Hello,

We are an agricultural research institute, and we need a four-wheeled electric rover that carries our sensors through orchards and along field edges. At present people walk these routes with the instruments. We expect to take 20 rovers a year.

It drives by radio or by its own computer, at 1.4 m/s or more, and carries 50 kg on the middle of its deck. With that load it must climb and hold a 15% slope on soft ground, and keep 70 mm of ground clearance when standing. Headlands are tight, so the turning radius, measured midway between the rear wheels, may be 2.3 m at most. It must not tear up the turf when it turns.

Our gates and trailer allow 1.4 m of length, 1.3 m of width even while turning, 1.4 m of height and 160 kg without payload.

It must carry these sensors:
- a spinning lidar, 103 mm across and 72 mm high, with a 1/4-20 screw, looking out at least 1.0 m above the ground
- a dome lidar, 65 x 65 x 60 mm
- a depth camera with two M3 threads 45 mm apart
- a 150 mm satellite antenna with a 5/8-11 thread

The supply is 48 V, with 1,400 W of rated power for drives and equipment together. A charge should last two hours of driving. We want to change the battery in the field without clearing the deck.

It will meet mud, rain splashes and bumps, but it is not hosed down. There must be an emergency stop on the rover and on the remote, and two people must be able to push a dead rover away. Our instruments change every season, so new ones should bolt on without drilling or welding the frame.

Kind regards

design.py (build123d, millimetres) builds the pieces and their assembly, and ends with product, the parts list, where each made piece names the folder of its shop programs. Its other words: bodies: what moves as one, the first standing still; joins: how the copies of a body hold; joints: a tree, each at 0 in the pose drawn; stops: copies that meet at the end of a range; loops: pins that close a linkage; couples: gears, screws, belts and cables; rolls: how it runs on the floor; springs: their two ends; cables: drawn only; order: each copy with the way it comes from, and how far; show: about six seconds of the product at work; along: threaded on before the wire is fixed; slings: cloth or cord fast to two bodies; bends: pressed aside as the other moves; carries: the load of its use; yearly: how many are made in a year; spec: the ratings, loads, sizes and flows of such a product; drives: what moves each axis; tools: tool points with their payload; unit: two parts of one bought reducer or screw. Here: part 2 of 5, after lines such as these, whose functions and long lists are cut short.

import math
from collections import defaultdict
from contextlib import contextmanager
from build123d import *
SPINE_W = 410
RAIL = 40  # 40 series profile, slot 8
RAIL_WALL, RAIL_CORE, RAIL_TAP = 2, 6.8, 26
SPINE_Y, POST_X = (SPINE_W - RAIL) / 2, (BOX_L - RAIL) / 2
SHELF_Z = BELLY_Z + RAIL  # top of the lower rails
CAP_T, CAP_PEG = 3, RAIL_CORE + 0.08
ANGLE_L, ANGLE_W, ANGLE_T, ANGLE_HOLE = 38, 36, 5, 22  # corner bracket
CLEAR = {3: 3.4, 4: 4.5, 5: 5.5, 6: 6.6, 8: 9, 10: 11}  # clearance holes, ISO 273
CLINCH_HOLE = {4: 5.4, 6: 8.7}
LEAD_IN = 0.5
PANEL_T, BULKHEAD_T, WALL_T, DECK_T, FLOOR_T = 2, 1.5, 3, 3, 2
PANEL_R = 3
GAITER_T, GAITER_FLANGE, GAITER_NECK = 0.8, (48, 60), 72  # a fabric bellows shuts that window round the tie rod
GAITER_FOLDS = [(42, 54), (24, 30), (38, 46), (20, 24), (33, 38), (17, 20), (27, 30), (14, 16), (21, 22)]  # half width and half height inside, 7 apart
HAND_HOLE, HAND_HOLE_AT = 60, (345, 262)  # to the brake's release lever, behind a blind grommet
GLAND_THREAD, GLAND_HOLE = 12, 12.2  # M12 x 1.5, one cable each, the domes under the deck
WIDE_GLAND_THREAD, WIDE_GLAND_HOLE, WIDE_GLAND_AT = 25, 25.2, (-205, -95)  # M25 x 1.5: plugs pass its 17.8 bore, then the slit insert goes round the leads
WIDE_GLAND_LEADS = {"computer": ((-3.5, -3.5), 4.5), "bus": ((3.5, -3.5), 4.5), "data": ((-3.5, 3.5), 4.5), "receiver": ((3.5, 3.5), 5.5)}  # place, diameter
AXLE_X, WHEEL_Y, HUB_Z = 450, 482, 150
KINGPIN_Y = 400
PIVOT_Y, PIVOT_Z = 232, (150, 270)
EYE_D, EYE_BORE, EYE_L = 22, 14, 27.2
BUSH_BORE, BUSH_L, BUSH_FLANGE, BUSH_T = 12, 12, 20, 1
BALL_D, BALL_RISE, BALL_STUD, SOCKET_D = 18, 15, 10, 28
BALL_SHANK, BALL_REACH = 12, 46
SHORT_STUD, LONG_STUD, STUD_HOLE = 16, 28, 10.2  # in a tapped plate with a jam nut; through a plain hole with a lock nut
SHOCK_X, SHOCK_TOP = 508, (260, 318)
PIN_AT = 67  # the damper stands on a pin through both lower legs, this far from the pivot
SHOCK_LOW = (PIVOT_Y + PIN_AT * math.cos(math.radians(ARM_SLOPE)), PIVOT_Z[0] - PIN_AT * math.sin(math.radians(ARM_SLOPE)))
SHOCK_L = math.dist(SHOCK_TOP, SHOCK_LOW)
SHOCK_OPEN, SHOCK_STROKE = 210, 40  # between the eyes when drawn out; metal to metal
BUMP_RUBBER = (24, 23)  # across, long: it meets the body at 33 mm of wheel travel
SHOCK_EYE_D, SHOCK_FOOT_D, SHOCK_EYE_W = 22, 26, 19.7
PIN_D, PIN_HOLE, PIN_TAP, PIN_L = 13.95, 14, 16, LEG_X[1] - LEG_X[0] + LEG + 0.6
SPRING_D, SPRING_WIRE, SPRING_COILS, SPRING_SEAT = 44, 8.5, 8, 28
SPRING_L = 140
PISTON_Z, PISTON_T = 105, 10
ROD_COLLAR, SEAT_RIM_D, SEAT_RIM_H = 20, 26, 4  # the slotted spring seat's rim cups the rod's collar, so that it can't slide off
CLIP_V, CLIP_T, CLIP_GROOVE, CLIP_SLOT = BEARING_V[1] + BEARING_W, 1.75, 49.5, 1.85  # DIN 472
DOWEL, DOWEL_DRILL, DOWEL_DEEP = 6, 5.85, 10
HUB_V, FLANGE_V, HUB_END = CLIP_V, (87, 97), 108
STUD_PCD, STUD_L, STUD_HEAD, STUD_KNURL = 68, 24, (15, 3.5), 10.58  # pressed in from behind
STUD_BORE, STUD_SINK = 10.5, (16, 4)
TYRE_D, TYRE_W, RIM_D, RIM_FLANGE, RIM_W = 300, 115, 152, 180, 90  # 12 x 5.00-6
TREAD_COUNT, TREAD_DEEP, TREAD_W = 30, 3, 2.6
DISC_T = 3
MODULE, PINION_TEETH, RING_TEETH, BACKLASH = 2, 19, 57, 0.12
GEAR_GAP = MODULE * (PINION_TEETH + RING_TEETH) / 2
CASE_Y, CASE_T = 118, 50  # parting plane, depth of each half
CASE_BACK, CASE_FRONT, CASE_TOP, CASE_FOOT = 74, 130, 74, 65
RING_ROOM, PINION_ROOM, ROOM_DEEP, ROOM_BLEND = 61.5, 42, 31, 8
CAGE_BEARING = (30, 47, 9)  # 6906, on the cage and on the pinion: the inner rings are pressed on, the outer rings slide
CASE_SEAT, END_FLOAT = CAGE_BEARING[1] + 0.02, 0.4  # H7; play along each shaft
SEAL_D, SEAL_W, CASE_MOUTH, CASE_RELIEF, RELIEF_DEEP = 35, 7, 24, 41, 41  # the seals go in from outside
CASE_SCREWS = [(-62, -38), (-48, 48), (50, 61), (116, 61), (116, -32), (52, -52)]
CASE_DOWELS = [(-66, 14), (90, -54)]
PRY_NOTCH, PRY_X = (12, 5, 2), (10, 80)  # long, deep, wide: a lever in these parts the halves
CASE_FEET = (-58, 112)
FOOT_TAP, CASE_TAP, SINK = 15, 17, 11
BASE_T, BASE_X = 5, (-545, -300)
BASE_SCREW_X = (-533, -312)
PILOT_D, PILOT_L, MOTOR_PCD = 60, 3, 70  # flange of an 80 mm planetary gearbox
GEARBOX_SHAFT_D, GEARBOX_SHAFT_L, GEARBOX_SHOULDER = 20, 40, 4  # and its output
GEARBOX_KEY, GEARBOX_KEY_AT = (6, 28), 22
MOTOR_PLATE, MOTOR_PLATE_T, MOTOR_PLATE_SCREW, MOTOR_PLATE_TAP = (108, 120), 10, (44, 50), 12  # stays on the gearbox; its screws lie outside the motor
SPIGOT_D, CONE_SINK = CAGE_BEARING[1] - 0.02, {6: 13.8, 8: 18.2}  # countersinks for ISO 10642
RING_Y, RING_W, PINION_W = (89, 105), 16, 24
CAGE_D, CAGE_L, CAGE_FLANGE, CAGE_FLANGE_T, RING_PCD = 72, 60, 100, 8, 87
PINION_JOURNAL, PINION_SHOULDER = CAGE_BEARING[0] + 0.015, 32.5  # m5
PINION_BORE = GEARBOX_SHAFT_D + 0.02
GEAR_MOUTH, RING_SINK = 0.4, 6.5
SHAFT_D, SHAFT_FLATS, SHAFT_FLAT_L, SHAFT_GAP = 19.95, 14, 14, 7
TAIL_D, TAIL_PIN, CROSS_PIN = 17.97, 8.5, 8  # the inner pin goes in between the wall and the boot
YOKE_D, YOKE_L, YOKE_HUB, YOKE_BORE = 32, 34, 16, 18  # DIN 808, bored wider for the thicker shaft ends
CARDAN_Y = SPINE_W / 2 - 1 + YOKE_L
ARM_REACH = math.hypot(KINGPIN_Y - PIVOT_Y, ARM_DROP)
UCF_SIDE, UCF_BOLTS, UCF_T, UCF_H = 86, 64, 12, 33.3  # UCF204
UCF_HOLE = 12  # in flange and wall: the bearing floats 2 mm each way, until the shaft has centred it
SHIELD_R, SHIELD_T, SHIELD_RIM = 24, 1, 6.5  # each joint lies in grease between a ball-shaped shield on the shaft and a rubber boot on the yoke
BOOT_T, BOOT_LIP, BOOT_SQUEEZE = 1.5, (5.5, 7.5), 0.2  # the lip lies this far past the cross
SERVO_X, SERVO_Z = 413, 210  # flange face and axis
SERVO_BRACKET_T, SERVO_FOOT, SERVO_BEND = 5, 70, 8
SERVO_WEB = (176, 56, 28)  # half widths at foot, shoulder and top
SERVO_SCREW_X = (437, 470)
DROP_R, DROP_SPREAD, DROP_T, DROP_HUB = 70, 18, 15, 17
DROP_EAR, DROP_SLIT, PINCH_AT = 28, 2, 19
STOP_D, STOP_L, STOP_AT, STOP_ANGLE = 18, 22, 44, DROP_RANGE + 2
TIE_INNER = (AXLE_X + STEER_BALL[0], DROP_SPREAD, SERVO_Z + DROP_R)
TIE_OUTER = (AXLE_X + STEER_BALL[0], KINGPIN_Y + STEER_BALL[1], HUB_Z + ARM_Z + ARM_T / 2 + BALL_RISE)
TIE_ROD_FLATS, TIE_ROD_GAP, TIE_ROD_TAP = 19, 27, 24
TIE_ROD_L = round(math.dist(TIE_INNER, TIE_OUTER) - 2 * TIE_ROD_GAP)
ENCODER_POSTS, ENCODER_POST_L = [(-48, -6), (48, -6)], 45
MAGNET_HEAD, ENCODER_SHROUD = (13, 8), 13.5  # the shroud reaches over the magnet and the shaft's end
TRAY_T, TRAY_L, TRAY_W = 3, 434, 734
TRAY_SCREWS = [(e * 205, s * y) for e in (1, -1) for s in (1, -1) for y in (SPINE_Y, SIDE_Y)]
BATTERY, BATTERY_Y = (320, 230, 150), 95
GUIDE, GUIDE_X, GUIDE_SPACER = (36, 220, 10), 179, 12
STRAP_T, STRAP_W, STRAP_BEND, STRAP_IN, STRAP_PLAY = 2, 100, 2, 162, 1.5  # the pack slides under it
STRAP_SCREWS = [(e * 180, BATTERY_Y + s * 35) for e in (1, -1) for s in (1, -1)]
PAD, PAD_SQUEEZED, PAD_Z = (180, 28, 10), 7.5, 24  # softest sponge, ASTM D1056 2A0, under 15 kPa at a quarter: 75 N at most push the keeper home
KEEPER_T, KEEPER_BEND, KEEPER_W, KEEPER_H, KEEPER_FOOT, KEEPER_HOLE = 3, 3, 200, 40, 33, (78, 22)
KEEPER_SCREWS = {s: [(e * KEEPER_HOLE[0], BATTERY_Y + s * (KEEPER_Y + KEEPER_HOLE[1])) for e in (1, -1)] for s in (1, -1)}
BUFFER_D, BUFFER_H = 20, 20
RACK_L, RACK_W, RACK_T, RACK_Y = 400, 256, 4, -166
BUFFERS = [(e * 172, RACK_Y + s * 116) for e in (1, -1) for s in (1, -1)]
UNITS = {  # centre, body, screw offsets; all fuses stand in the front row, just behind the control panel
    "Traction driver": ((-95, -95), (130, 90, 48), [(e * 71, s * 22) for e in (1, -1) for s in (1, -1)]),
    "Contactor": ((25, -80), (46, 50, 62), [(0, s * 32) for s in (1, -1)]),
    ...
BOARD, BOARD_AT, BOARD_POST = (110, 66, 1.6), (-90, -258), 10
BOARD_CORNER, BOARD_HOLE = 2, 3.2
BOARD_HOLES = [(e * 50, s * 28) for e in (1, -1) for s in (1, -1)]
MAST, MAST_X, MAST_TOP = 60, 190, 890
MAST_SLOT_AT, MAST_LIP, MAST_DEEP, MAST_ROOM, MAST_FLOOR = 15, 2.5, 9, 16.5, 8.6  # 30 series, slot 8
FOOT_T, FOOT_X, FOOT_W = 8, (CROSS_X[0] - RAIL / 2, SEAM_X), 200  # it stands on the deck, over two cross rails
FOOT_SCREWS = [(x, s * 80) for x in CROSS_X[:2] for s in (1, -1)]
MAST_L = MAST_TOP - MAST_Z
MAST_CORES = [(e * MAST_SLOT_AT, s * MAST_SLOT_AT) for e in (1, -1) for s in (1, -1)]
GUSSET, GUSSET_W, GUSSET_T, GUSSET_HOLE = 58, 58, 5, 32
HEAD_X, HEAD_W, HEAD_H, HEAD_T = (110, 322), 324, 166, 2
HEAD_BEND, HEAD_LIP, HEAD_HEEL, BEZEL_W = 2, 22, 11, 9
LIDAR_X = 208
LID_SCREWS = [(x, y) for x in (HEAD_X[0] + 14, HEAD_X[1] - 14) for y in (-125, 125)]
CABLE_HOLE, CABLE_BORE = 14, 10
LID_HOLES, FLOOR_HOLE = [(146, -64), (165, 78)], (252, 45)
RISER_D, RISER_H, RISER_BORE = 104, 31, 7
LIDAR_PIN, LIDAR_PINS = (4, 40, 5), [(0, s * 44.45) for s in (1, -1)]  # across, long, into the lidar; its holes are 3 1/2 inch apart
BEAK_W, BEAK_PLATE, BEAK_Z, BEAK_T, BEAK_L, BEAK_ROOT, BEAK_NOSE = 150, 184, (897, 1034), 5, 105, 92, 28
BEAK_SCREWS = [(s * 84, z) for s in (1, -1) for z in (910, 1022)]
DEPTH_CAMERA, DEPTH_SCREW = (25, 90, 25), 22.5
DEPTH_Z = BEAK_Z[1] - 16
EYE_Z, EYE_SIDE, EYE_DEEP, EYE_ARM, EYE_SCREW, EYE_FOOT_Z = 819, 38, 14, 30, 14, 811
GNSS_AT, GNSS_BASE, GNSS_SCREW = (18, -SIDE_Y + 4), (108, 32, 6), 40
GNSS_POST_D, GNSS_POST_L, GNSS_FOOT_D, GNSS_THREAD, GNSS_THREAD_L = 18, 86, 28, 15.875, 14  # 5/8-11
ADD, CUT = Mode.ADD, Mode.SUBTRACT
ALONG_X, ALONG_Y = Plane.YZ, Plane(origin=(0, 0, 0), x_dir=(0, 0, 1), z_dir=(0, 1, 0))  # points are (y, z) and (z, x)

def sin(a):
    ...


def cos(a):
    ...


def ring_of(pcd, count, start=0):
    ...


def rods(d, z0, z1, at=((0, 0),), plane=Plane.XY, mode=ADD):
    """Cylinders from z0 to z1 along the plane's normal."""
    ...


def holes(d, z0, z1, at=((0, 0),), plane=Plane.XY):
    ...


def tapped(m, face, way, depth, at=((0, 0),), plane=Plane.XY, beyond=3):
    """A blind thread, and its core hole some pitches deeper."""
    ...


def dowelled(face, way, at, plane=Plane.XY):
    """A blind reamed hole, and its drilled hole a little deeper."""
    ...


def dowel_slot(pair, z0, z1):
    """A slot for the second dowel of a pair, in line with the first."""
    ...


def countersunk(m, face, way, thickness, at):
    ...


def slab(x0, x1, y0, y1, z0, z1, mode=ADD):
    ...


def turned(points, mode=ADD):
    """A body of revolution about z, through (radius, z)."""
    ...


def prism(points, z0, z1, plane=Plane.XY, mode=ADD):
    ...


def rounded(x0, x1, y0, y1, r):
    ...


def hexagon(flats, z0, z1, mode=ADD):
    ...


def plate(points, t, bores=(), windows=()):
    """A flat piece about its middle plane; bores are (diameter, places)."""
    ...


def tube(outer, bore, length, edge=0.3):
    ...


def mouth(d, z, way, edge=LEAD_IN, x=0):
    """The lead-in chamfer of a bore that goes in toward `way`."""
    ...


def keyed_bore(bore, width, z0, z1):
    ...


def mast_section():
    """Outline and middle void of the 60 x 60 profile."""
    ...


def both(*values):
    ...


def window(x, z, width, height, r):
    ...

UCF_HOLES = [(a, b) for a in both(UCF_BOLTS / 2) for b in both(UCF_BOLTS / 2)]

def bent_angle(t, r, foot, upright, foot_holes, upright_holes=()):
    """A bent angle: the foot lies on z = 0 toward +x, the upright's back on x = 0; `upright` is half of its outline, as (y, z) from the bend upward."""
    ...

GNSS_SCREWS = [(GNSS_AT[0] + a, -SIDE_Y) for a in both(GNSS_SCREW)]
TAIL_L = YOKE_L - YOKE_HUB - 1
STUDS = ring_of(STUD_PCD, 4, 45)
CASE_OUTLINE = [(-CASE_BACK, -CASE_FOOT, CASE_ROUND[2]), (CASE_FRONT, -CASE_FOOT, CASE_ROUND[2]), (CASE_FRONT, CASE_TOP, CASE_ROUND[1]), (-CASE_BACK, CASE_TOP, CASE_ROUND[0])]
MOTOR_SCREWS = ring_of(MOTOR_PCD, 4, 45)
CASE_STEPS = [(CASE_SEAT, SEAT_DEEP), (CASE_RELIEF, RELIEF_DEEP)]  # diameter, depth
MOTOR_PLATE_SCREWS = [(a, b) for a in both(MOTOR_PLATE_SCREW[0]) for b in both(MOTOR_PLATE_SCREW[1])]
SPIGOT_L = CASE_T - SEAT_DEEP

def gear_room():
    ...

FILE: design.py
def case_half(way):
    """The parting face lies on z = 0, the metal toward `way`; the axle is z, the pinion toward +x, the foot toward -y."""
    with BuildPart() as half:
        prism(CASE_OUTLINE, *sorted((0, way * CASE_T)))
        extrude(gear_room(), amount=way * ROOM_DEEP, dir=(0, 0, 1), mode=CUT)
        for d, depth in CASE_STEPS:
            holes(d, 0, way * depth, [(0, 0), (GEAR_GAP, 0)])
        for x in (0, GEAR_GAP):
            mouth(CASE_SEAT, way * ROOM_DEEP, way, x=x)
        holes(CASE_MOUTH, 0, way * CASE_T)
        holes(SEAL_D, way * (CASE_T - SEAL_W), way * CASE_T)
        mouth(SEAL_D, way * CASE_T, -way)
        tapped(8, -CASE_FOOT, 1, FOOT_TAP, [(way * CASE_T / 2, x) for x in CASE_FEET], ALONG_Y, 2)
    return half.part


def make_gear_case():
    with BuildPart() as case:
        add(case_half(1))
        holes(CASE_SEAT, 0, CASE_T, [(GEAR_GAP, 0)])
        mouth(CASE_SEAT, CASE_T, -1, x=GEAR_GAP)
        tapped(6, CASE_T, -1, MOTOR_PLATE_TAP, [(GEAR_GAP + a, b) for a, b in MOTOR_PLATE_SCREWS])
        tapped(6, 0, 1, CASE_TAP, CASE_SCREWS)
        dowelled(0, 1, CASE_DOWELS)
    return case.part


def make_gear_cover():
    length, deep, wide = PRY_NOTCH
    with BuildPart() as cover:
        add(case_half(-1))
        holes(CLEAR[6], 0, -CASE_T, CASE_SCREWS)
        dowelled(0, -1, CASE_DOWELS[:1])
        dowel_slot(CASE_DOWELS, -DOWEL_DEEP, 0)
        holes(length, 0, -wide, [(x, CASE_TOP + length / 2 - deep) for x in PRY_X])
    return cover.part


MOTOR_PLATE_OUTLINE = window(0, 0, *MOTOR_PLATE, 10)


def make_motor_plate():
    """The gearbox lies on z = 0; the spigot centres it in the case and shuts the pinion's bearing in."""
    t, end = MOTOR_PLATE_T, MOTOR_PLATE_T + SPIGOT_L
    with BuildPart() as flange:
        prism(MOTOR_PLATE_OUTLINE, 0, t)
        rods(SPIGOT_D, t, end)
        holes(CASE_RELIEF, 0, end)
        holes(PILOT_D, 0, PILOT_L + 0.5)
        mouth(PILOT_D, 0, 1)
        holes(CLEAR[6], 0, t, MOTOR_PLATE_SCREWS)
        countersunk(6, t, -1, t, MOTOR_SCREWS)
    return flange.part


CASE_BOLTS = [(x - AXLE_X, CASE_Y + y) for x in CASE_FEET for y in both(CASE_T / 2)]
BASE_SCREWS = [(x, y) for x in BASE_SCREW_X for y in both(SPINE_Y)]


def make_transaxle_base():
    return plate(rounded(*BASE_X, -SPINE_W / 2 + 3, SPINE_W / 2 - 3, 6), BASE_T, [(CLEAR[8], CASE_BOLTS), (CLEAR[6], BASE_SCREWS)],
                 [rounded(BASE_X[0] + 50, BASE_X[1] - 50, -140, 40, 25)])


def spur_sketch(teeth):
    """Involute teeth, 20 degrees, with a tooth on +x."""
    r = MODULE * teeth / 2
    base, root, tip = r * cos(20), r - 1.25 * MODULE, r + MODULE

    def half(radius):
        a = math.acos(min(base / radius, 1))
        return math.degrees((math.pi * MODULE / 2 - BACKLASH) / (2 * r) + math.tan(math.radians(20)) - math.radians(20) - math.tan(a) + a)

    start = max(base, root)
    radii = [start + (tip - start) * f for f in (0, 0.2, 0.55, 1)]

    def at(radius, angle):
        return radius * cos(angle), radius * sin(angle)

    with BuildLine() as tooth:
        for s in (1, -1):
            Spline(*[at(q, s * half(q)) for q in radii])
            if start > root:
                Line(at(root, s * half(start)), at(start, s * half(start)))
        ThreePointArc(at(tip, -half(tip)), at(tip, 0), at(tip, half(tip)))
        ThreePointArc(at(root, half(start)), at(root, 180 / teeth), at(root, 360 / teeth - half(start)))
    return Face(Wire([edge.rotate(Axis.Z, 360 * k / teeth) for k in range(teeth) for edge in tooth.edges()]))


RING_SCREWS = ring_of(RING_PCD, 6)


PINION_L = CASE_T + ROOM_DEEP + CAGE_BEARING[2]
PINION_SHOULDERS = (CASE_T - ROOM_DEEP, CASE_T + ROOM_DEEP)
TEETH_Z = (PINION_SHOULDERS[0] + 1, PINION_SHOULDERS[0] + 1 + PINION_W)
PINION_NOSE = CAGE_BEARING[0] - 0.5  # the bearing slips over this diameter to its seat


def make_pinion():
    """A hollow shaft between two bearings; z = 0 is the end that the gearbox's shaft enters."""
    (a, b), j, n = PINION_SHOULDERS, PINION_JOURNAL / 2, PINION_NOSE / 2
    seat = a - CAGE_BEARING[2]
    with BuildPart() as pinion:
        turned([(0, 0), (n - 0.3, 0), (n, 0.3), (n, seat - 1), (j, seat), (j, a), (PINION_SHOULDER / 2, a), (PINION_SHOULDER / 2, b), (j, b), (j, PINION_L - LEAD_IN), (j - LEAD_IN, PINION_L), (0, PINION_L)])
        extrude(spur_sketch(PINION_TEETH).moved(Pos(Z=TEETH_Z[0])), amount=PINION_W, dir=(0, 0, 1))
        keyed_bore(PINION_BORE, GEARBOX_KEY[0], 0, PINION_L)
        mouth(PINION_BORE, 0, 1, GEAR_MOUTH)
        mouth(PINION_BORE, PINION_L, -1, GEAR_MOUTH)
    return pinion.part


def make_ring_gear():
    with BuildPart() as gear:
        extrude(spur_sketch(RING_TEETH), amount=RING_W, dir=(0, 0, 1))
        holes(CAGE_D, 0, RING_W)
        mouth(CAGE_D, 0, 1, GEAR_MOUTH)
        mouth(CAGE_D, RING_W, -1, GEAR_MOUTH)
        holes(CLEAR[6], 0, RING_W, RING_SCREWS)
        holes(SINK, RING_W - RING_SINK, RING_W, RING_SCREWS)
    return gear.part


YOKE_Y = CARDAN_Y - YOKE_L  # where the inner yoke begins
OUTPUT_L = {s: YOKE_Y - s * CASE_Y - SHAFT_GAP for s in (1, -1)}  # from the inner end to the tail's shoulder


def output_profile(length):
    r, t = SHAFT_D / 2, TAIL_D / 2
    return [(r - 1, 0), (r, 1), (r, length - 0.5), (r - 0.5, length), (t, length), (t, length + TAIL_L - 1), (t - 1, length + TAIL_L)]


def output_shaft(length):
    with BuildPart() as shaft:
        turned([(0, 0), *output_profile(length), (0, length + TAIL_L)])
        for s in (1, -1):
            slab(-SHAFT_D, SHAFT_D, s * SHAFT_FLATS / 2, s * SHAFT_D, 0, SHAFT_FLAT_L, CUT)
        holes(CROSS_PIN, -SHAFT_D, SHAFT_D, [(0, length + TAIL_PIN)], ALONG_X)
    return shaft.part


def make_left_output_shaft():
    return output_shaft(OUTPUT_L[1])


def make_right_output_shaft():
    return output_shaft(OUTPUT_L[-1])


# ================================================================ steering
SERVO_SCREWS = [(x, y) for x in SERVO_SCREW_X for y in both(SPINE_Y)]
SERVO_FOOT_W = SPINE_W / 2 - 3
SERVO_WEB_TOP = SERVO_Z + 50
SERVO_WEB_SIDE = [(SERVO_WEB[0], SHELF_Z + 28, 6), (SERVO_WEB[1], SERVO_Z + 36, 20), (SERVO_WEB[2], SERVO_WEB_TOP, 20)]
SERVO_WEB_OUTLINE = [(-SERVO_WEB[0], SHELF_Z), (SERVO_WEB[0], SHELF_Z), *SERVO_WEB_SIDE, *[(-y, z, r) for y, z, r in SERVO_WEB_SIDE[::-1]]]
STOP_FLANK = DROP_HUB + STOP_D / 2
STEERING_STOPS = [(y, STOP_AT * cos(STOP_ANGLE) - STOP_FLANK * sin(STOP_ANGLE)) for y in both(STOP_AT * sin(STOP_ANGLE) + STOP_FLANK * cos(STOP_ANGLE))]
SERVO_WEB_HOLES = [(d, [(a, SERVO_Z + b) for a, b in at]) for d, at in ((PILOT_D + 0.3, [(0, 0)]), (CLEAR[6], MOTOR_SCREWS), (CLEAR[4], ENCODER_POSTS), (CLEAR[8], STEERING_STOPS))]
SERVO_FOOT_X = SERVO_X + SERVO_BEND + 5  # the foot's wings begin here


def make_servo_bracket():
    """An angle beam across the lower rails, drawn in its place."""
    t, r, x, z = SERVO_BRACKET_T, SERVO_BEND, SERVO_X, SHELF_Z
    with BuildPart() as bracket:
        prism([(x - t, z, r + t), (x + SERVO_FOOT, z), (x + SERVO_FOOT, z + t), (x, z + t, r), (x, SERVO_WEB_TOP), (x - t, SERVO_WEB_TOP)], -SERVO_WEB[0], SERVO_WEB[0], Plane.XZ)
        prism(SERVO_WEB_OUTLINE, x - t, x + SERVO_FOOT, ALONG_X, Mode.INTERSECT)
        prism(rounded(SERVO_FOOT_X, x + SERVO_FOOT, -SERVO_FOOT_W, SERVO_FOOT_W, 5), z, z + t)
        holes(CLEAR[6], z, z + t, SERVO_SCREWS)
        for d, at in SERVO_WEB_HOLES:
            holes(d, x - t, x, at, ALONG_X)
    return bracket.part


DROP_STUDS = [(DROP_R, y) for y in both(DROP_SPREAD)]


def drop_arm_blank():
    tip, w = DROP_R + 13, DROP_SPREAD + 13
    side = [(-DROP_EAR, DROP_HUB, 3), (DROP_R - 14, DROP_HUB, 3), (DROP_R - 14, w, 10), (tip, w, 11)]
    return plate([(x, -y, r) for x, y, r in side] + side[::-1], DROP_T)


def make_drop_arm():
    """The shaft is z, the arm points along +x; it is keyed, and a screw draws its slit hub shut."""
    h = DROP_HUB
    with BuildPart() as arm:
        add(drop_arm_blank())
        keyed_bore(GEARBOX_SHAFT_D, GEARBOX_KEY[0], -DROP_T, DROP_T)
        holes(STUD_HOLE, -DROP_T, DROP_T, DROP_STUDS)
        slab(-DROP_EAR, 0, -DROP_SLIT / 2, DROP_SLIT / 2, -DROP_T, DROP_T, CUT)
        holes(CLEAR[6], 0, h, [(0, -PINCH_AT)], ALONG_Y)
        holes(6, -h, 0, [(0, -PINCH_AT)], ALONG_Y)
    return arm.part


def make_steering_stop():
    return tube(STOP_D, CLEAR[8], STOP_L)


def make_tie_rod():
    """A turnbuckle of hexagon bar: the thread at +z is left-handed, so that a spanner sets the toe."""
    r, end = TIE_ROD_FLATS / 2 - 0.5, TIE_ROD_L / 2
    with BuildPart() as rod:
        hexagon(TIE_ROD_FLATS, -end, end)
        turned([(0, -end), (r, -end), (r + 3, 3 - end), (r + 3, end - 3), (r, end), (0, end)], Mode.INTERSECT)
        for s in (1, -1):
            tapped(BALL_SHANK, s * end, -s, TIE_ROD_TAP)
    return rod.part


# ================================================================ battery and electronics
GUIDE_HOLES = [(x - GUIDE_X, y - BATTERY_Y) for x, y in STRAP_SCREWS if x > 0]
STRAP_H = BATTERY[2] + STRAP_PLAY - GUIDE[2]  # from under the feet to under the bridge
STRAP_OUT = GUIDE_X + GUIDE[0] / 2
KEEPER = (KEEPER_T, KEEPER_BEND, KEEPER_FOOT, [(KEEPER_W / 2, KEEPER_H)], [(CLEAR[6], [(KEEPER_HOLE[1], y) for y in both(KEEPER_HOLE[0])])])
TRAY_NUTS = STRAP_SCREWS + KEEPER_SCREWS[1] + KEEPER_SCREWS[-1]
RACK_M4 = [(x + a, y + b) for (x, y), _, screws in UNITS.values() for a, b in screws]
RACK_M3 = [(BOARD_AT[0] + a, BOARD_AT[1] + b) for a, b in BOARD_HOLES]


def make_tray():
    return plate(rounded(-TRAY_L / 2, TRAY_L / 2, -TRAY_W / 2, TRAY_W / 2, 5), TRAY_T, [(CLEAR[6], TRAY_SCREWS + BUFFERS), (CLINCH_HOLE[6], TRAY_NUTS)])


def make_battery_guide():
    return plate(rounded(-GUIDE[0] / 2, GUIDE[0] / 2, -GUIDE[1] / 2, GUIDE[1] / 2, 6), GUIDE[2], [(GUIDE_SPACER + 0.3, GUIDE_HOLES)])


def make_battery_strap():
    t, r, a, h = STRAP_T, STRAP_BEND, STRAP_IN, STRAP_H
    under = [(STRAP_OUT, 0), (a, 0, r + t), (a, h, r)]
    over = [(a + t, h + t, r + t), (a + t, t, r), (STRAP_OUT, t)]
    flipped = [(-p[0], *p[1:]) for p in (over + under)[::-1]]
    with BuildPart() as strap:
        prism(over + under + flipped, -STRAP_W / 2, STRAP_W / 2, Plane.XZ)
        holes(CLEAR[6], 0, t, [(x, y - BATTERY_Y) for x, y in STRAP_SCREWS])
    return strap.part


def make_battery_keeper():
    """An angle at each end of the pack, whose padded face is x = 0; the outer one is unscrewed to draw the pack."""
    return bent_angle(*KEEPER)


def make_battery_pad():
    return plate(rounded(-PAD[0] / 2, PAD[0] / 2, -PAD[1] / 2, PAD[1] / 2, 5), PAD[2])


def make_electronics_plate():
    return plate(rounded(-RACK_L / 2, RACK_L / 2, RACK_Y - RACK_W / 2, RACK_Y + RACK_W / 2, 6), RACK_T, [(CLEAR[6], BUFFERS), (4, RACK_M4), (3, RACK_M3)])


def make_control_board():
    with BuildPart() as board:
        prism(rounded(-BOARD[0] / 2, BOARD[0] / 2, -BOARD[1] / 2, BOARD[1] / 2, BOARD_CORNER), 0, BOARD[2])
        holes(BOARD_HOLE, 0, BOARD[2], BOARD_HOLES)
    return board.part


# ================================================================ mast and head
def gusset_holes(way):
    """Where the gusset on the mast's side `way` is screwed to a plate."""
    out = MAST / 2 + GUSSET_HOLE
    return [(MAST_X + way[0] * out - way[1] * k, way[1] * out + way[0] * k) for k in both(MAST_SLOT_AT)]


FOOT_GUSSETS, HEAD_GUSSETS = [(1, 0), (-1, 0)], [(1, 0), (-1, 0), (0, 1), (0, -1)]
MAST_BOLTS = [(MAST_X + a, b) for a, b in MAST_CORES]


def make_mast():
    shape, voids = mast_section()
    with BuildPart() as mast:
        prism(shape, 0, MAST_L)
        prism(voids[0], 0, MAST_L, mode=CUT)
        holes(RAIL_CORE, 0, MAST_L, MAST_CORES)
        holes(8, 0, RAIL_TAP, MAST_CORES)
    return mast.part


FOOT_THREADS = [p for way in FOOT_GUSSETS for p in gusset_holes(way)]


def make_mast_foot():
    with BuildPart() as foot:
        add(plate(rounded(*FOOT_X, -FOOT_W / 2, FOOT_W / 2, PANEL_R), FOOT_T, [(CLEAR[6], FOOT_SCREWS), (6, FOOT_THREADS)]))
        countersunk(8, -FOOT_T / 2, 1, FOOT_T, MAST_BOLTS)
    return foot.part


TUB_W, TUB_H = HEAD_W - 2 * HEAD_T, HEAD_H - HEAD_T
TUB_FLOOR_HOLES = [p for way in HEAD_GUSSETS for p in gusset_holes(way)]
HEAD_OUTLINE = rounded(*HEAD_X, 0, TUB_H, HEAD_BEND + HEAD_T)


def make_head_tub():
    """Floor, front and a lip for the lid; the floor's underside is z = 0."""
    (a, b), t, r, h = HEAD_X, HEAD_T, HEAD_BEND, TUB_H
    with BuildPart() as tub:
        prism([(a + HEAD_HEEL, 0), (b, 0, r + t), (b, h, r + t), (b - HEAD_LIP, h), (b - HEAD_LIP, h - t), (b - t, h - t, r), (b - t, t, r), (a + HEAD_HEEL, t)], -TUB_W / 2, TUB_W / 2, Plane.XZ)
        holes(CLINCH_HOLE[6], 0, t, TUB_FLOOR_HOLES)
        holes(CLINCH_HOLE[4], h - t, h, LID_SCREWS)
        holes(CLINCH_HOLE[4], b - t, b, [(y, z - MAST_TOP) for y, z in BEAK_SCREWS], ALONG_X)
        holes(CABLE_HOLE, b - t, b, [BEAK_CABLE], ALONG_X)
        holes(CABLE_HOLE, 0, t, [FLOOR_HOLE])
    return tub.part


BEAK_CABLE = (30, 95)  # y, height over the head's underside


def make_head_rear():
    a, t, r, h = HEAD_X[0], HEAD_T, HEAD_BEND, TUB_H
    with BuildPart() as rear:
        prism([(a, 0, r + t), (a + HEAD_HEEL, 0), (a + HEAD_HEEL, t), (a + t, t, r), (a + t, h - t, r), (a + HEAD_LIP, h - t), (a + HEAD_LIP, h), (a, h, r + t)], -TUB_W / 2, TUB_W / 2, Plane.XZ)
        holes(CLINCH_HOLE[4], h - t, h, LID_SCREWS)
    return rear.part


def make_head_back():
    return plate(HEAD_OUTLINE, HEAD_T)


def make_head_bezel():
    return plate(HEAD_OUTLINE, HEAD_T, windows=[rounded(HEAD_X[0] + BEZEL_W, HEAD_X[1] - BEZEL_W, BEZEL_W, TUB_H - BEZEL_W + HEAD_T, 2)])


def make_head_lid():
    return plate(rounded(*HEAD_X, -HEAD_W / 2, HEAD_W / 2, 2), HEAD_T, [(CLEAR[4], LID_SCREWS), (RISER_BORE, [(LIDAR_X, 0)]), (CABLE_HOLE, LID_HOLES),
                                                                        (LIDAR_PIN[0] + 0.3, [(LIDAR_X + a, b) for a, b in LIDAR_PINS])])


def make_lidar_riser():
    """Lifts the lidar's lowest beam over the head; its 1/4-20 screw passes through, and two pins keep its heading."""
    r, c = RISER_D / 2, LEAD_IN
    with BuildPart() as riser:
        turned([(0, 0), (r - c, 0), (r, c), (r, RISER_H - c), (r - c, RISER_H), (0, RISER_H)])
        holes(RISER_BORE, 0, RISER_H)
        holes(LIDAR_PIN[0], 0, RISER_H, LIDAR_PINS)
    return riser.part


def make_camera_beak():
    """Carries the depth camera ahead of the head; its back lies on x = 0."""
    (z0, z1), t, w = BEAK_Z, BEAK_T, BEAK_W / 2
    with BuildPart() as beak:
        prism(rounded(-BEAK_PLATE / 2, BEAK_PLATE / 2, z0, z1, 3), 0, t, ALONG_X)
        prism([(t, z1), (BEAK_L, z1), (BEAK_L, z1 - BEAK_NOSE), (BEAK_L - t, z1 - BEAK_NOSE), (BEAK_L - t, z1 - t), (t, z1 - t)], -w, w, Plane.XZ)
        for y in (-w, w - t):
            prism([(t, z1 - t), (BEAK_L - t, z1 - t), (t, z1 - BEAK_ROOT)], y, y + t, Plane.XZ)
        holes(CLEAR[4], 0, t, BEAK_SCREWS, ALONG_X)
        holes(CABLE_HOLE + 7, 0, t, [(BEAK_CABLE[0], MAST_TOP + BEAK_CABLE[1])], ALONG_X)
        holes(CLEAR[3], BEAK_L - t, BEAK_L, [(y, DEPTH_Z) for y in both(DEPTH_SCREW)], ALONG_X)
    return beak.part


def make_camera_arm():
    """Holds the small camera off the mast, whose face is x = 0."""
    with BuildPart() as arm:
        prism(rounded(-26, 26, EYE_FOOT_Z - 10, EYE_FOOT_Z + 10, 3), 0, 5, ALONG_X)
        prism([(5, EYE_FOOT_Z - 10), (EYE_ARM, EYE_Z - EYE_SIDE / 2), (EYE_ARM, EYE_Z + EYE_SIDE / 2), (EYE_ARM - 9, EYE_Z + EYE_SIDE / 2), (EYE_ARM - 9, EYE_FOOT_Z + 18), (5, EYE_FOOT_Z + 10)], -7, 7, Plane.XZ)
        holes(CLEAR[6], 0, 5, [(y, EYE_FOOT_Z) for y in both(MAST_SLOT_AT)], ALONG_X)
        holes(2.3, EYE_ARM - 8, EYE_ARM, [(0, EYE_Z + z) for z in both(EYE_SCREW)], ALONG_X)
    return arm.part


def make_antenna_base():
    l, w, t = GNSS_BASE
    with BuildPart() as base:
        prism(rounded(-l / 2, l / 2, -w / 2, w / 2, 4), -t / 2, t / 2)
        holes(CLEAR[6], -t, t, [(x - GNSS_AT[0], y - GNSS_AT[1]) for x, y in GNSS_SCREWS])
        countersunk(6, -t / 2, 1, t, [(0, 0)])
    return base.part


POST_RELIEF, POST_NECK, POST_TAP = 4, 12.5, 16
POST_PROFILE = [(GNSS_FOOT_D / 2, 0), (GNSS_FOOT_D / 2, 4), (GNSS_POST_D / 2, 9), (GNSS_POST_D / 2, GNSS_POST_L), (POST_NECK / 2, GNSS_POST_L), (POST_NECK / 2, GNSS_POST_L + POST_RELIEF),
                (GNSS_THREAD / 2, GNSS_POST_L + POST_RELIEF), (GNSS_THREAD / 2, GNSS_POST_L + GNSS_THREAD_L - 1.5), (GNSS_THREAD / 2 - 1.5, GNSS_POST_L + GNSS_THREAD_L)]


def make_antenna_post():
    with BuildPart() as post:
        turned([(0, 0), *POST_PROFILE, (0, GNSS_POST_L + GNSS_THREAD_L)])
        tapped(6, 0, 1, POST_TAP)
    return post.part


# ================================================================ standard parts
CAP_HEAD = {3: (5.5, 3, 2.5), 4: (7, 4, 3), 6: (10, 6, 5), 6.35: (9.5, 6.35, 4.8), 8: (13, 8, 6)}  # across, high, key
BUTTON_HEAD = {4: (7.6, 2.2, 2.5), 6: (10.5, 3.3, 4), 8: (14, 4.4, 5)}
HEX = {4: (7, 2.8, 3.2), 8: (13, 5.3, 6.8), 10: (16, 6.4, 8.4), 12: (18, 7.5, 10.8), 16: (24, 10, 14.8)}  # flats, head, nut
NYLON_RING = {8: (12.2, 9.2), 10: (15, 11.4), 16: (22.6, 19.6)}


def shank(m, length):
    return [(0, -length), (m / 2 - 0.1 * m, -length), (m / 2, 0.1 * m - length), (m / 2, 0)]


def cap_screw(m, length):
    d, h, key = CAP_HEAD[m]
    with BuildPart() as screw:
        turned([*shank(m, length), (d / 2, 0), (d / 2, 0.9 * h), (d / 2 - 0.1 * h, h), (0, h)])
        hexagon(key, 0.45 * h, h, CUT)
    return screw.part


def button_screw(m, length):
    d, h, key = BUTTON_HEAD[m]
    with BuildPart() as screw:
        turned([*shank(m, length), (d / 2, 0), (d / 2, 0.2 * h), (0.4 * d, 0.65 * h), (0.24 * d, h), (0, h)])
        hexagon(key, 0.4 * h, h, CUT)
    return screw.part


def hex_bolt(m, length):
    with BuildPart() as bolt:
        turned([*shank(m, length), (0, 0)])
        hexagon(HEX[m][0], 0, HEX[m][1])
    return bolt.part


def nut(m, locking=False, thin=False):
    with BuildPart() as piece:
        hexagon(HEX[m][0], 0, m / 2 if thin else HEX[m][2])
        if locking:
            rods(NYLON_RING[m][0], 0, NYLON_RING[m][1])
        holes(m, 0, 2 * m)
    return piece.part


def make_flange_nut():
    with BuildPart() as piece:
        turned([(0, 0), (10.9, 0), (10.9, 1.5), (7.5, 3), (0, 3)])
        hexagon(15, 0, 10)
        holes(10, 0, 10)
    return piece.part


def washer(bore, outer, t):
    with BuildPart() as piece:
        rods(outer, 0, t)
        holes(bore, 0, t)
    return piece.part


def pin(d, length):
    with BuildPart() as piece:
        turned([(0, 0), (d / 2 - 0.5, 0), (d / 2, 0.5), (d / 2, length - 0.5), (d / 2 - 0.5, length), (0, length)])
    return piece.part


def set_screw(m, length, key):
    with BuildPart() as piece:
        turned([*shank(m, length), (0, 0)])
        hexagon(key, -m / 2, 0, CUT)
    return piece.part


def make_wheel_stud():
    """Its head bears on z = 0; the knurl fills the rest of the flange."""
    (d, h), knurl = STUD_HEAD, FLANGE_V[1] - FLANGE_V[0] - STUD_SINK[1] - 0.5
    with BuildPart() as piece:
        turned([*shank(10, STUD_L)[:3], (5, -knurl), (STUD_KNURL / 2, 0.5 - knurl), (STUD_KNURL / 2, 0), (d / 2, 0), (d / 2, h, 1), (0, h)])
    return piece.part


def make_magnet_screw():
    with BuildPart() as screw:
        turned([*shank(6, 12), (0, 0)])
        hexagon(MAGNET_HEAD[0], 0, MAGNET_HEAD[1])
    return screw.part


def parallel_key(width, length):
    """Its underside is x = 0, its length along z."""
    with BuildPart() as key:
        with BuildSketch(Plane.YZ):
            SlotOverall(length, width, rotation=90)
        extrude(amount=width)
    return key.part


def clinch_nut(m):
    d, h = {4: (7.9, 2), 6: (11, 4)}[m]
    with BuildPart() as piece:
        rods(d, 0, h)
        rods(CLINCH_HOLE[m], -0.9, 0)
        holes(m, -1, h)
    return piece.part


def slot_nut(m, width=13.5, deep=6.4, length=22, rib=1.2):
    """Its shoulders bear under the lips on z = 0; the slot runs along x. The sprung ball presses on the slot's floor, and keeps it in its place."""
    half = [(3.9, rib), (3.9, 0), (width / 2, 0), (width / 2, 2.4 - deep), (width / 2 - 2.4, -deep)]
    end, ball, out = 8, 3.5, 1.3
    with BuildPart() as piece:
        prism(half + [(-a, b) for a, b in half[::-1]], -end, length - end, ALONG_X)
        with Locations((length - end - ball / 2 - 0.6, 0, ball / 2 - deep - out)):
            Sphere(ball / 2)
        holes(m, -deep, rib)
    return piece.part


COUNTERSUNK_HEAD = {6: (13.44, 4), 8: (17.92, 5)}  # across, key


def countersunk_screw(m, length):
    d, key = COUNTERSUNK_HEAD[m]
    with BuildPart() as screw:
        turned([*shank(m, length)[:3], (m / 2, (m - d) / 2), (d / 2, 0), (0, 0)])
        hexagon(key, -0.42 * m, 0, CUT)
    return screw.part


def sunk(m):
    """How far a countersunk head lies under the face."""
    return (CONE_SINK[m] - COUNTERSUNK_HEAD[m][0]) / 2


def make_tapping_screw():
    with BuildPart() as screw:
        turned([*shank(2.9, 19), (2.8, 0), (2.8, 1.2), (1.8, 2.2), (0, 2.2)])
    return screw.part


def make_board_spacer():
    with BuildPart() as spacer:
        hexagon(5.5, 0, BOARD_POST)
        rods(3, -6, 0)
        holes(3, BOARD_POST - 7, BOARD_POST)
    return spacer.part


def make_encoder_spacer():
    with BuildPart() as spacer:
        hexagon(7, 0, ENCODER_POST_L)
        rods(4, -10, 0)
        holes(4, ENCODER_POST_L - 10, ENCODER_POST_L)
    return spacer.part


def make_rail_cap():
    with BuildPart() as cap:
        prism(rounded(-RAIL / 2, RAIL / 2, -RAIL / 2, RAIL / 2, 1.5), 0, CAP_T)
        turned([*shank(CAP_PEG, 9), (0, 0)])
    return cap.part


def corner_piece(leg, width, t, hole, across):
    """A cast corner bracket with two ribs; its faces lie on x = 0 and z = 0."""
    with BuildPart() as bracket:
        prism([(0, 0), (leg, 0), (leg, t + 2), (t + 2, leg), (0, leg)], -width / 2, width / 2, Plane.XZ)
        slab(t, leg, 3 - width / 2, width / 2 - 3, t, leg, CUT)
        holes(CLEAR[6], 0, t, [(hole, y) for y in across])
        holes(CLEAR[6], 0, t, [(y, hole) for y in across], ALONG_X)
    return bracket.part


def make_corner_bracket():
    return corner_piece(ANGLE_L, ANGLE_W, ANGLE_T, ANGLE_HOLE, [0])


def make_mast_gusset():
    return corner_piece(GUSSET, GUSSET_W, GUSSET_T, GUSSET_HOLE, both(MAST_SLOT_AT))

def grommet(bore, hole, sheet):
    a, b, c, t = bore / 2, hole / 2, hole / 2 + min(hole / 8, 2.5), sheet / 2
    with BuildPart() as ring:
        turned([(a, -t - 2), (c, -t - 2, 0.8), (c, -t, 0.8), (b, -t), (b, t), (c, t, 0.8), (c, t + 2, 0.8), (a, t + 2)])
    return ring.part


def make_cable_gland():
    """Its sealing ring lies on z = 0, the thread points to -z."""
    with BuildPart() as gland:
        turned([(0, -9), (GLAND_THREAD / 2, -9), (GLAND_THREAD / 2, 0), (7.5, 0), (7.5, 1), (6.2, 1), (6.2, 13), (7.2, 13), (7.2, 21, 2.5), (0, 21)])
        hexagon(15, 1, 5)
        hexagon(15, 6, 13.5)
        holes(7.2, -9, 21)
    return gland.part


def make_wide_gland():
    """With its slit insert, simplified; its sealing ring lies on z = 0, the thread points to -z."""
    r = WIDE_GLAND_THREAD / 2
    with BuildPart() as gland:
        turned([(0, -9), (r, -9), (r, 0), (15, 0), (15, 1), (12.9, 1), (12.9, 19), (14.4, 19), (14.4, 30, 5), (0, 30)])
        hexagon(30, 1, 7)
        hexagon(30, 8, 19)
        holes(17.8, -9, 7)
        for (a, b), d in WIDE_GLAND_LEADS.values():
            holes(d + 0.2, 7, 30, [(b, a)])
    return gland.part


def gland_nut(thread, flats, height):
    with BuildPart() as piece:
        hexagon(flats, 0, height)
        holes(thread, 0, height)
    return piece.part


TIE_SLOPE = (TIE_INNER[2] - TIE_OUTER[2]) / (TIE_OUTER[1] - TIE_INNER[1])


def make_tie_rod_gaiter():
    """Its flange lies on z = 0; the rod rises toward +y as it goes in."""
    r = TIE_ROD_FLATS / 2 / cos(30)
    neck = [(z, r, r * math.hypot(1, TIE_SLOPE)) for z in (GAITER_NECK - 8, GAITER_NECK)]

    def rings(more):
        for z, a, b in [*((7 * k, *fold) for k, fold in enumerate(GAITER_FOLDS)), *neck]:
            yield Face(Wire(Edge.make_ellipse(b + more, a + more, Plane((0, z * TIE_SLOPE, z), x_dir=(0, 1, 0), z_dir=(0, 0, 1)))))

    with BuildPart() as gaiter:
        with BuildSketch():
            Ellipse(*GAITER_FLANGE)
        extrude(amount=GAITER_T)
        loft(list(rings(2 * GAITER_T)), ruled=True)
        loft(list(rings(0)), ruled=True, mode=CUT)
    return gaiter.part


def make_blind_grommet():
    b, t = HAND_HOLE / 2, WALL_T / 2
    with BuildPart() as lid:
        turned([(0, t + 2), (b + 3, t + 2, 0.8), (b + 3, t), (b, t), (b, -t), (b + 1.5, -t), (b - 0.5, -t - 2), (b - 3, -t - 2), (b - 3, t), (0, t)])
    return lid.part


ROUND_PLUGS = {12: (15, 22), 23: (26, 34)}  # thread: across, long
SOCKET_L = 8


def round_socket(thread, plane, face, at):
    rods(thread, face - 2, face + SOCKET_L, [at], plane)


def round_plug(thread):
    """It screws onto its socket from z = 0."""
    d, length = ROUND_PLUGS[thread]
    with BuildPart() as body:
        turned([(0, 0), (d / 2, 0), (d / 2, 10), (d / 2 - 1, 10), (d / 2 - 1, length - 5), (d / 3, length), (0, length)])
        holes(thread, 0, SOCKET_L + 1)
    return body.part


P_CLIP_D = 10  # diameter of the cable, pipe or hose that it holds
P_CLIP_W = 15  # width of the steel band
P_CLIP_T = 1  # thickness of the band
P_CLIP_LINER = 1.8  # thickness of the rubber under the band
P_CLIP_BEND = 1.5  # inner radius of the upper leg's bend
P_CLIP_HOLE = 6.4  # screw hole
P_CLIP_HX = 14.5  # from the bundle's axis to the screw
P_CLIP_END = 22.0  # from the bundle's axis to the legs' end
P_CLIP_RUN = 5.65  # straight rubber on the lower leg
P_CLIP_ARC = 284  # how far the rubber goes round the loop
P_CLIP_WIDE = 17.4  # width over the rubber


def make_p_clip_band():
    r, b = P_CLIP_D / 2 + P_CLIP_LINER + P_CLIP_T / 2, P_CLIP_BEND + P_CLIP_T / 2  # to the middle of the band: the loop, the upper leg's bend
    zl, zu = r + P_CLIP_T / 2, 1.5 * P_CLIP_T + 0.2
    fall = math.asin((zl - zu - b) / (r + b))
    xb = (r + b) * math.cos(fall)
    deg = math.degrees(fall)
    with BuildPart() as band:
        with BuildLine(Plane.XZ) as path:
            Line((P_CLIP_END, P_CLIP_T / 2), (0, P_CLIP_T / 2))
            CenterArc((0, zl), r, -90, -270 - deg)
            CenterArc((xb, zu + b), b, 180 - deg, 90 + deg)
            Line((xb, zu), (P_CLIP_END, zu))
        with BuildSketch(Plane(origin=(P_CLIP_END, 0, P_CLIP_T / 2), x_dir=(0, 1, 0), z_dir=(-1, 0, 0))):
            Rectangle(P_CLIP_W, P_CLIP_T)
        sweep(path=path.line)
        with Locations((P_CLIP_HX, 0)):
            Cylinder(P_CLIP_HOLE / 2, 10, mode=Mode.SUBTRACT)
        fillet(band.edges().filter_by(Axis.Z).group_by(Axis.X)[-1], 0.4 * P_CLIP_W)  # the legs' rounded ends
    return band.part


def make_p_clip_liner():
    r = P_CLIP_D / 2 + P_CLIP_LINER  # the band's inside
    zl = r + P_CLIP_T
    with BuildPart() as liner:
        with BuildSketch(Plane.YZ) as channel:  # a channel that grips the band's edges
            with Locations((0, (P_CLIP_T + P_CLIP_LINER - 0.8) / 2)):
                Rectangle(P_CLIP_WIDE, P_CLIP_T + P_CLIP_LINER + 0.8)
            with Locations((0, P_CLIP_T / 2)):
                Rectangle(P_CLIP_W + 0.1, P_CLIP_T + 0.1, mode=Mode.SUBTRACT)
            with Locations((0, -0.5)):
                Rectangle(P_CLIP_W - 4, 1.2, mode=Mode.SUBTRACT)
        extrude(amount=P_CLIP_RUN)
        revolve(channel.sketch, axis=Axis((0, 0, zl), (0, 1, 0)), revolution_arc=P_CLIP_ARC)
        split(bisect_by=Plane.XY)  # the screw presses the lips flat on the face below
    return liner.part


CLIP_LEGS, CLIP_OFF = 2 * P_CLIP_T + 0.2, P_CLIP_D / 2 + P_CLIP_LINER + P_CLIP_T  # both legs' thickness; from the face to the cable's axis


def make_rubber_mount():
    with BuildPart() as mount:
        rods(BUFFER_D, 0, BUFFER_H)
        holes(6, 0, 8)
        holes(6, BUFFER_H - 8, BUFFER_H)
    return mount.part


def make_pivot_bush():
    with BuildPart() as bush:
        rods(BUSH_FLANGE, 0, BUSH_T)
        rods(EYE_BORE, BUSH_T - BUSH_L, 0)
        holes(BUSH_BORE, -BUSH_L, BUSH_T)
    return bush.part


def make_circlip():
    with BuildPart() as clip:
        rods(CLIP_GROOVE - 0.02, 0, CLIP_T)
        holes(41.4, 0, CLIP_T, [(0, -0.7)])
        rods(6, 0, CLIP_T, [(x, -19.4) for x in both(6.7)])
        slab(-3.65, 3.65, -CLIP_GROOVE, 0, 0, CLIP_T, CUT)
        holes(2.5, 0, CLIP_T, [(x, -19.4) for x in both(6.7)])
    return clip.part


def make_shaft_seal():
    r = SHAFT_D / 2
    with BuildPart() as seal:
        turned([(r + 0.6, 0), (SEAL_D / 2, 0), (SEAL_D / 2, SEAL_W), (SEAL_D / 2 - 1.8, SEAL_W), (SEAL_D / 2 - 1.8, 1.8), (r + 2.4, 1.8), (r + 2.4, SEAL_W - 1), (r, SEAL_W - 1.5), (r, SEAL_W - 2.5)])
    return seal.part


def make_flange_bearing_housing():
    with BuildPart() as housing:
        prism(rounded(-UCF_SIDE / 2, UCF_SIDE / 2, -UCF_SIDE / 2, UCF_SIDE / 2, 11), 0, UCF_T)
        turned([(0, UCF_T), (30, UCF_T), (28.5, 25.5, 2), (0, 25.5)])
        holes(42, 0, 6.5)
        holes(28.3, 0, UCF_H)
        holes(42, 23.5, UCF_H)
        holes(UCF_HOLE, 0, UCF_T, UCF_HOLES)
    return housing.part


GRUB_Z, GRUB_ANGLES = UCF_H - 4.8, (-60, 60)


def make_flange_bearing_ring():
    with BuildPart() as ring:
        rods(28.2, 2.3, UCF_H)
        holes(20, 0, UCF_H)
        for angle in GRUB_ANGLES:
            holes(6, 0, 15, [(0, GRUB_Z)], ALONG_X.rotated((0, 0, angle)))
    return ring.part


# ================================================================ ball joint: the ball is at the origin, the stud points to +z, the shank to +x
def ball_socket(reach):
    r = SOCKET_D / 2
    with BuildPart() as socket:
        turned([(0, -11.5), (r - 3, -11.5), (r, -8.5), (r, 1.5), (r - 2.5, 4), (0, 4)])
        rods(14, 0, 17.5, [(0, 0)], ALONG_X)
        slab(-r, 20, -r, r, 4, r, CUT)
        rods(BALL_SHANK, 17.5, reach, plane=ALONG_X)
        Sphere(BALL_D / 2 + 0.03, mode=CUT)
    return socket.part


def ball_stud(length):
    with BuildPart() as piece:
        Sphere(BALL_D / 2)
        rods(9, 0, BALL_RISE - 4)
        hexagon(15, BALL_RISE - 4, BALL_RISE)
        rods(BALL_STUD, BALL_RISE, BALL_RISE + length)
    return piece.part


# ================================================================ damper: the lower eye is at the origin, the rod points to +z, the bolts lie along x
def arm_angle(length):
    """How far the wishbone is raised when the damper is so long."""
    a, b = math.dist(SHOCK_TOP, (PIVOT_Y, PIVOT_Z[0])), PIN_AT
    before, after = (math.degrees(math.acos((a * a + b * b - c * c) / (2 * a * b))) for c in (SHOCK_L, length))
    return before - after


def damper_line(angle):
    """From the lower eye to the upper, with the wishbone raised by this angle."""
    y, z = SHOCK_LOW[0] - PIVOT_Y, SHOCK_LOW[1] - PIVOT_Z[0]
    return Vector(SHOCK_TOP) - Vector(PIVOT_Y + y * cos(angle) - z * sin(angle), PIVOT_Z[0] + y * sin(angle) + z * cos(angle))


SEAT_Z, REBOUND = SPRING_SEAT + SPRING_L, SHOCK_OPEN - SHOCK_L
BODY_TOP = SEAT_Z + REBOUND - SHOCK_STROKE
STROKE = [BODY_TOP + BUMP_RUBBER[1] - SEAT_Z, REBOUND]  # to the bump rubber, to the rebound stop
ARM_RANGE = [round(arm_angle(SHOCK_L + move), 2) for move in STROKE[::-1]]
EYE_RANGE = [round(math.copysign(damper_line(a).get_angle(damper_line(0)), a) - a, 2) for a in ARM_RANGE[::-1]]


def make_damper_body():
    with BuildPart() as body:
        rods(SHOCK_FOOT_D, -SHOCK_EYE_W / 2, SHOCK_EYE_W / 2, plane=ALONG_X)
        turned([(0, 9), (8, 9), (8, 14), (12, 18), (12, SPRING_SEAT - 5), (SPRING_D / 2 + 1, SPRING_SEAT - 5), (SPRING_D / 2 + 1, SPRING_SEAT), (13.2, SPRING_SEAT),
                (13.2, SPRING_SEAT + 8), (12, SPRING_SEAT + 10), (12, BODY_TOP, 1), (0, BODY_TOP)])
        holes(20, PISTON_Z + REBOUND - SHOCK_STROKE, PISTON_Z + PISTON_T + REBOUND)
        holes(10, PISTON_Z, SHOCK_L)
        holes(PIN_HOLE + 0.02, -SHOCK_EYE_W, SHOCK_EYE_W, plane=ALONG_X)
    return body.part


def make_damper_rod():
    with BuildPart() as rod:
        rods(19.94, PISTON_Z, PISTON_Z + PISTON_T)
        rods(9.94, PISTON_Z, SHOCK_L - 6)
        rods(ROD_COLLAR, SEAT_Z + 5, SEAT_Z + 11)
        rods(SHOCK_EYE_D, -7, 7, [(0, SHOCK_L)], ALONG_X)
        rods(16, -SHOCK_EYE_W / 2, SHOCK_EYE_W / 2, [(0, SHOCK_L)], ALONG_X)
        holes(10.1, -SHOCK_EYE_W, SHOCK_EYE_W, [(0, SHOCK_L)], ALONG_X)
    return rod.part


def make_bump_rubber():
    r, low = BUMP_RUBBER[0] / 2, SEAT_Z - BUMP_RUBBER[1]
    with BuildPart() as rubber:
        turned([(4.97, low), (r - 3, low), (r, low + 8), (r, SEAT_Z), (4.97, SEAT_Z)])
    return rubber.part


def make_spring_seat():
    top = SEAT_Z + 5 + SEAT_RIM_H
    with BuildPart() as seat:
        rods(SPRING_D + 2, SEAT_Z, SEAT_Z + 5)
        rods(SEAT_RIM_D, SEAT_Z + 5, top)
        holes(ROD_COLLAR + 0.2, SEAT_Z + 5, top)
        slab(0, SPRING_D, -5.1, 5.1, SEAT_Z, top, CUT)
        holes(10.2, SEAT_Z, SEAT_Z + 5)
    return seat.part


# ================================================================ wheel, about its middle plane; +z is the outside
TYRE_ROWS = [(0, 8), (2.2, 22), (6, 34), (11.5, 45), (19, 53), (28, TYRE_W / 2), (38, TYRE_W / 2), (49, 54), ((TYRE_D - RIM_FLANGE) / 2 - 0.5, RIM_W / 2), ((TYRE_D - RIM_D) / 2, RIM_W / 2)]  # under the crown, half width
TYRE_ROOM = [(10, 8), (16, 33), (30, 48), (42, 47), (58, 36), ((TYRE_D - RIM_D) / 2, 35)]
TREAD_FLOOR = [(TREAD_DEEP, 8), (5.2, 22), (10.5, 37), (19, 51), (26, 62), (TYRE_D / 2, 62)]
TREAD_PATH = [(0, 62), (1, 40), (5, 26), (13, 12), (27, -4)]  # along the crown, across it


def tyre_section(rows):
    half = [(TYRE_D / 2 - drop, w) for drop, w in rows]
    return half[::-1] + [(r, -w) for r, w in half if w]


def make_tyre():
    with BuildPart() as core:
        turned(tyre_section(TREAD_FLOOR))
    grooves = []
    for s in (1, -1):
        with BuildPart() as groove:
            flanks = [[(t + k * (TREAD_W / 2 + (62 - w) / 100), s * w) for t, w in TREAD_PATH[::k]] for k in (1, -1)]
            prism(flanks[0] + flanks[1], TYRE_D / 2 - 30, TYRE_D / 2 + 2, ALONG_X)
            add(Rot(0, 0, 180) * core.part, mode=CUT)
        grooves += [Rot(0, 0, 360 * (k + s / 4) / TREAD_COUNT) * groove.part for k in range(TREAD_COUNT)]
    with BuildPart() as tyre:
        turned(tyre_section(TYRE_ROWS))
        turned(tyre_section(TYRE_ROOM), CUT)
        add(grooves, mode=CUT)
    return tyre.part


DISC_W = KINGPIN_Y + FLANGE_V[1] - WHEEL_Y


def make_rim():
    f, b, w, t, d = RIM_FLANGE / 2, RIM_D / 2, RIM_W / 2, 2.5, DISC_W
    with BuildPart() as rim:
        turned([(f, w), (f, w + 6, 1), (f - 3, w + 6, 1), (f - 4, w + t, 1.5), (b - t, w + t, 5), (b - t, 35, 3), (67, 32, 3), (66, 26, 2), (60, 23, 2), (59, d + DISC_T, 2),
                (50, d + DISC_T), (48, d + DISC_T + 2), (46, d + DISC_T), (20, d + DISC_T), (20, d + 0.5), (20.5, d), (61, d), (66, d - 4), (66, -4, 4), (b - t, -20, 4), (b - t, -w - t, 5),
                (f - 4, -w - t, 1.5), (f - 3, -w - 6, 1), (f, -w - 6, 1), (f, -w), (b, -w), (b, -19), (68.5, -4), (68.5, 22), (69.5, 29), (b, 33), (b, w)])
        holes(CLEAR[10], d, d + DISC_T, STUDS)
        rods(7, d + 4, d + 26, [(-61, 0)])
    return rim.part


# ================================================================ cardan half shaft: each cross is at its yoke's origin
CROSS_D, FORK_IN, FORK_W = 8, 10, 14


def fork(z, way, plane):
    """Two lugs for the cross at height z, whose pin runs along the plane's normal, on a hub that lies toward `way`."""
    centre = (0, z) if plane is ALONG_X else (z, 0)
    with BuildPart() as lugs:
        rods(FORK_W, -YOKE_D / 2, YOKE_D / 2, [centre], plane)
        a, b = (YOKE_D / 2, FORK_W / 2) if plane is ALONG_X else (FORK_W / 2, YOKE_D / 2)
        slab(-a, a, -b, b, z, z + way * YOKE_HUB)
        holes(3 * YOKE_D, -FORK_IN, FORK_IN, [centre], plane)
        holes(CROSS_D + 0.04, -YOKE_D, YOKE_D, [centre], plane)
        rods(YOKE_D, z - YOKE_D, z + YOKE_D, mode=Mode.INTERSECT)
    return lugs.part


def make_end_yoke():
    with BuildPart() as yoke:
        add(fork(0, 1, ALONG_X))
        rods(YOKE_D, YOKE_HUB, YOKE_L)
        holes(YOKE_BORE, YOKE_HUB, YOKE_L)
        mouth(YOKE_BORE, YOKE_L, -1)
        holes(CROSS_PIN, -YOKE_D, YOKE_D, [(0, YOKE_L - TAIL_PIN)], ALONG_X)
    return yoke.part


def make_cardan_cross():
    with BuildPart() as cross:
        for plane in (ALONG_X, ALONG_Y):
            rods(CROSS_D, -15, 15, plane=plane)
            rods(10, 0.03 - FORK_IN, FORK_IN - 0.03, plane=plane)
        Box(11, 11, 11)
    return cross.part


def make_cardan_shaft():
    with BuildPart() as shield:
        Sphere(SHIELD_R)
        Sphere(SHIELD_R - SHIELD_T, mode=CUT)
        holes(3 * SHIELD_R, -SHIELD_R, -SHIELD_RIM)
    with BuildPart() as shaft:
        add(fork(0, 1, ALONG_Y))
        add(fork(ARM_REACH, -1, ALONG_Y))
        r, n = YOKE_D / 2, YOKE_HUB
        turned([(0, n), (r, n), (r, n + 10), (14, n + 14), (14, 95), (11, 98), (11, ARM_REACH - n - 15), (r, ARM_REACH - n - 10), (r, ARM_REACH - n), (0, ARM_REACH - n)])
        add([shield.part, Pos(Z=ARM_REACH) * Rot(X=180) * shield.part])
    return shaft.part


def make_cardan_boot():
    """It grips the yoke at +z; its lip rides on the shield."""
    with BuildPart() as room:
        Sphere(SHIELD_R + 1)
        holes(3 * SHIELD_R, -2 * SHIELD_R, -BOOT_LIP[0])
    with BuildPart() as boot:
        Sphere(SHIELD_R + 1 + BOOT_T)
        Sphere(SHIELD_R - BOOT_SQUEEZE, mode=CUT)
        add(room.part, mode=CUT)
        holes(3 * SHIELD_R, -2 * SHIELD_R, -BOOT_LIP[1])
        holes(YOKE_D, 0, YOKE_L)
    return boot.part


# ================================================================ differential, about its middle; +z is the motor's side
CAGE_SEAT = 21
SPIDER_SEAT, SPIDER_PIN = 25, 8
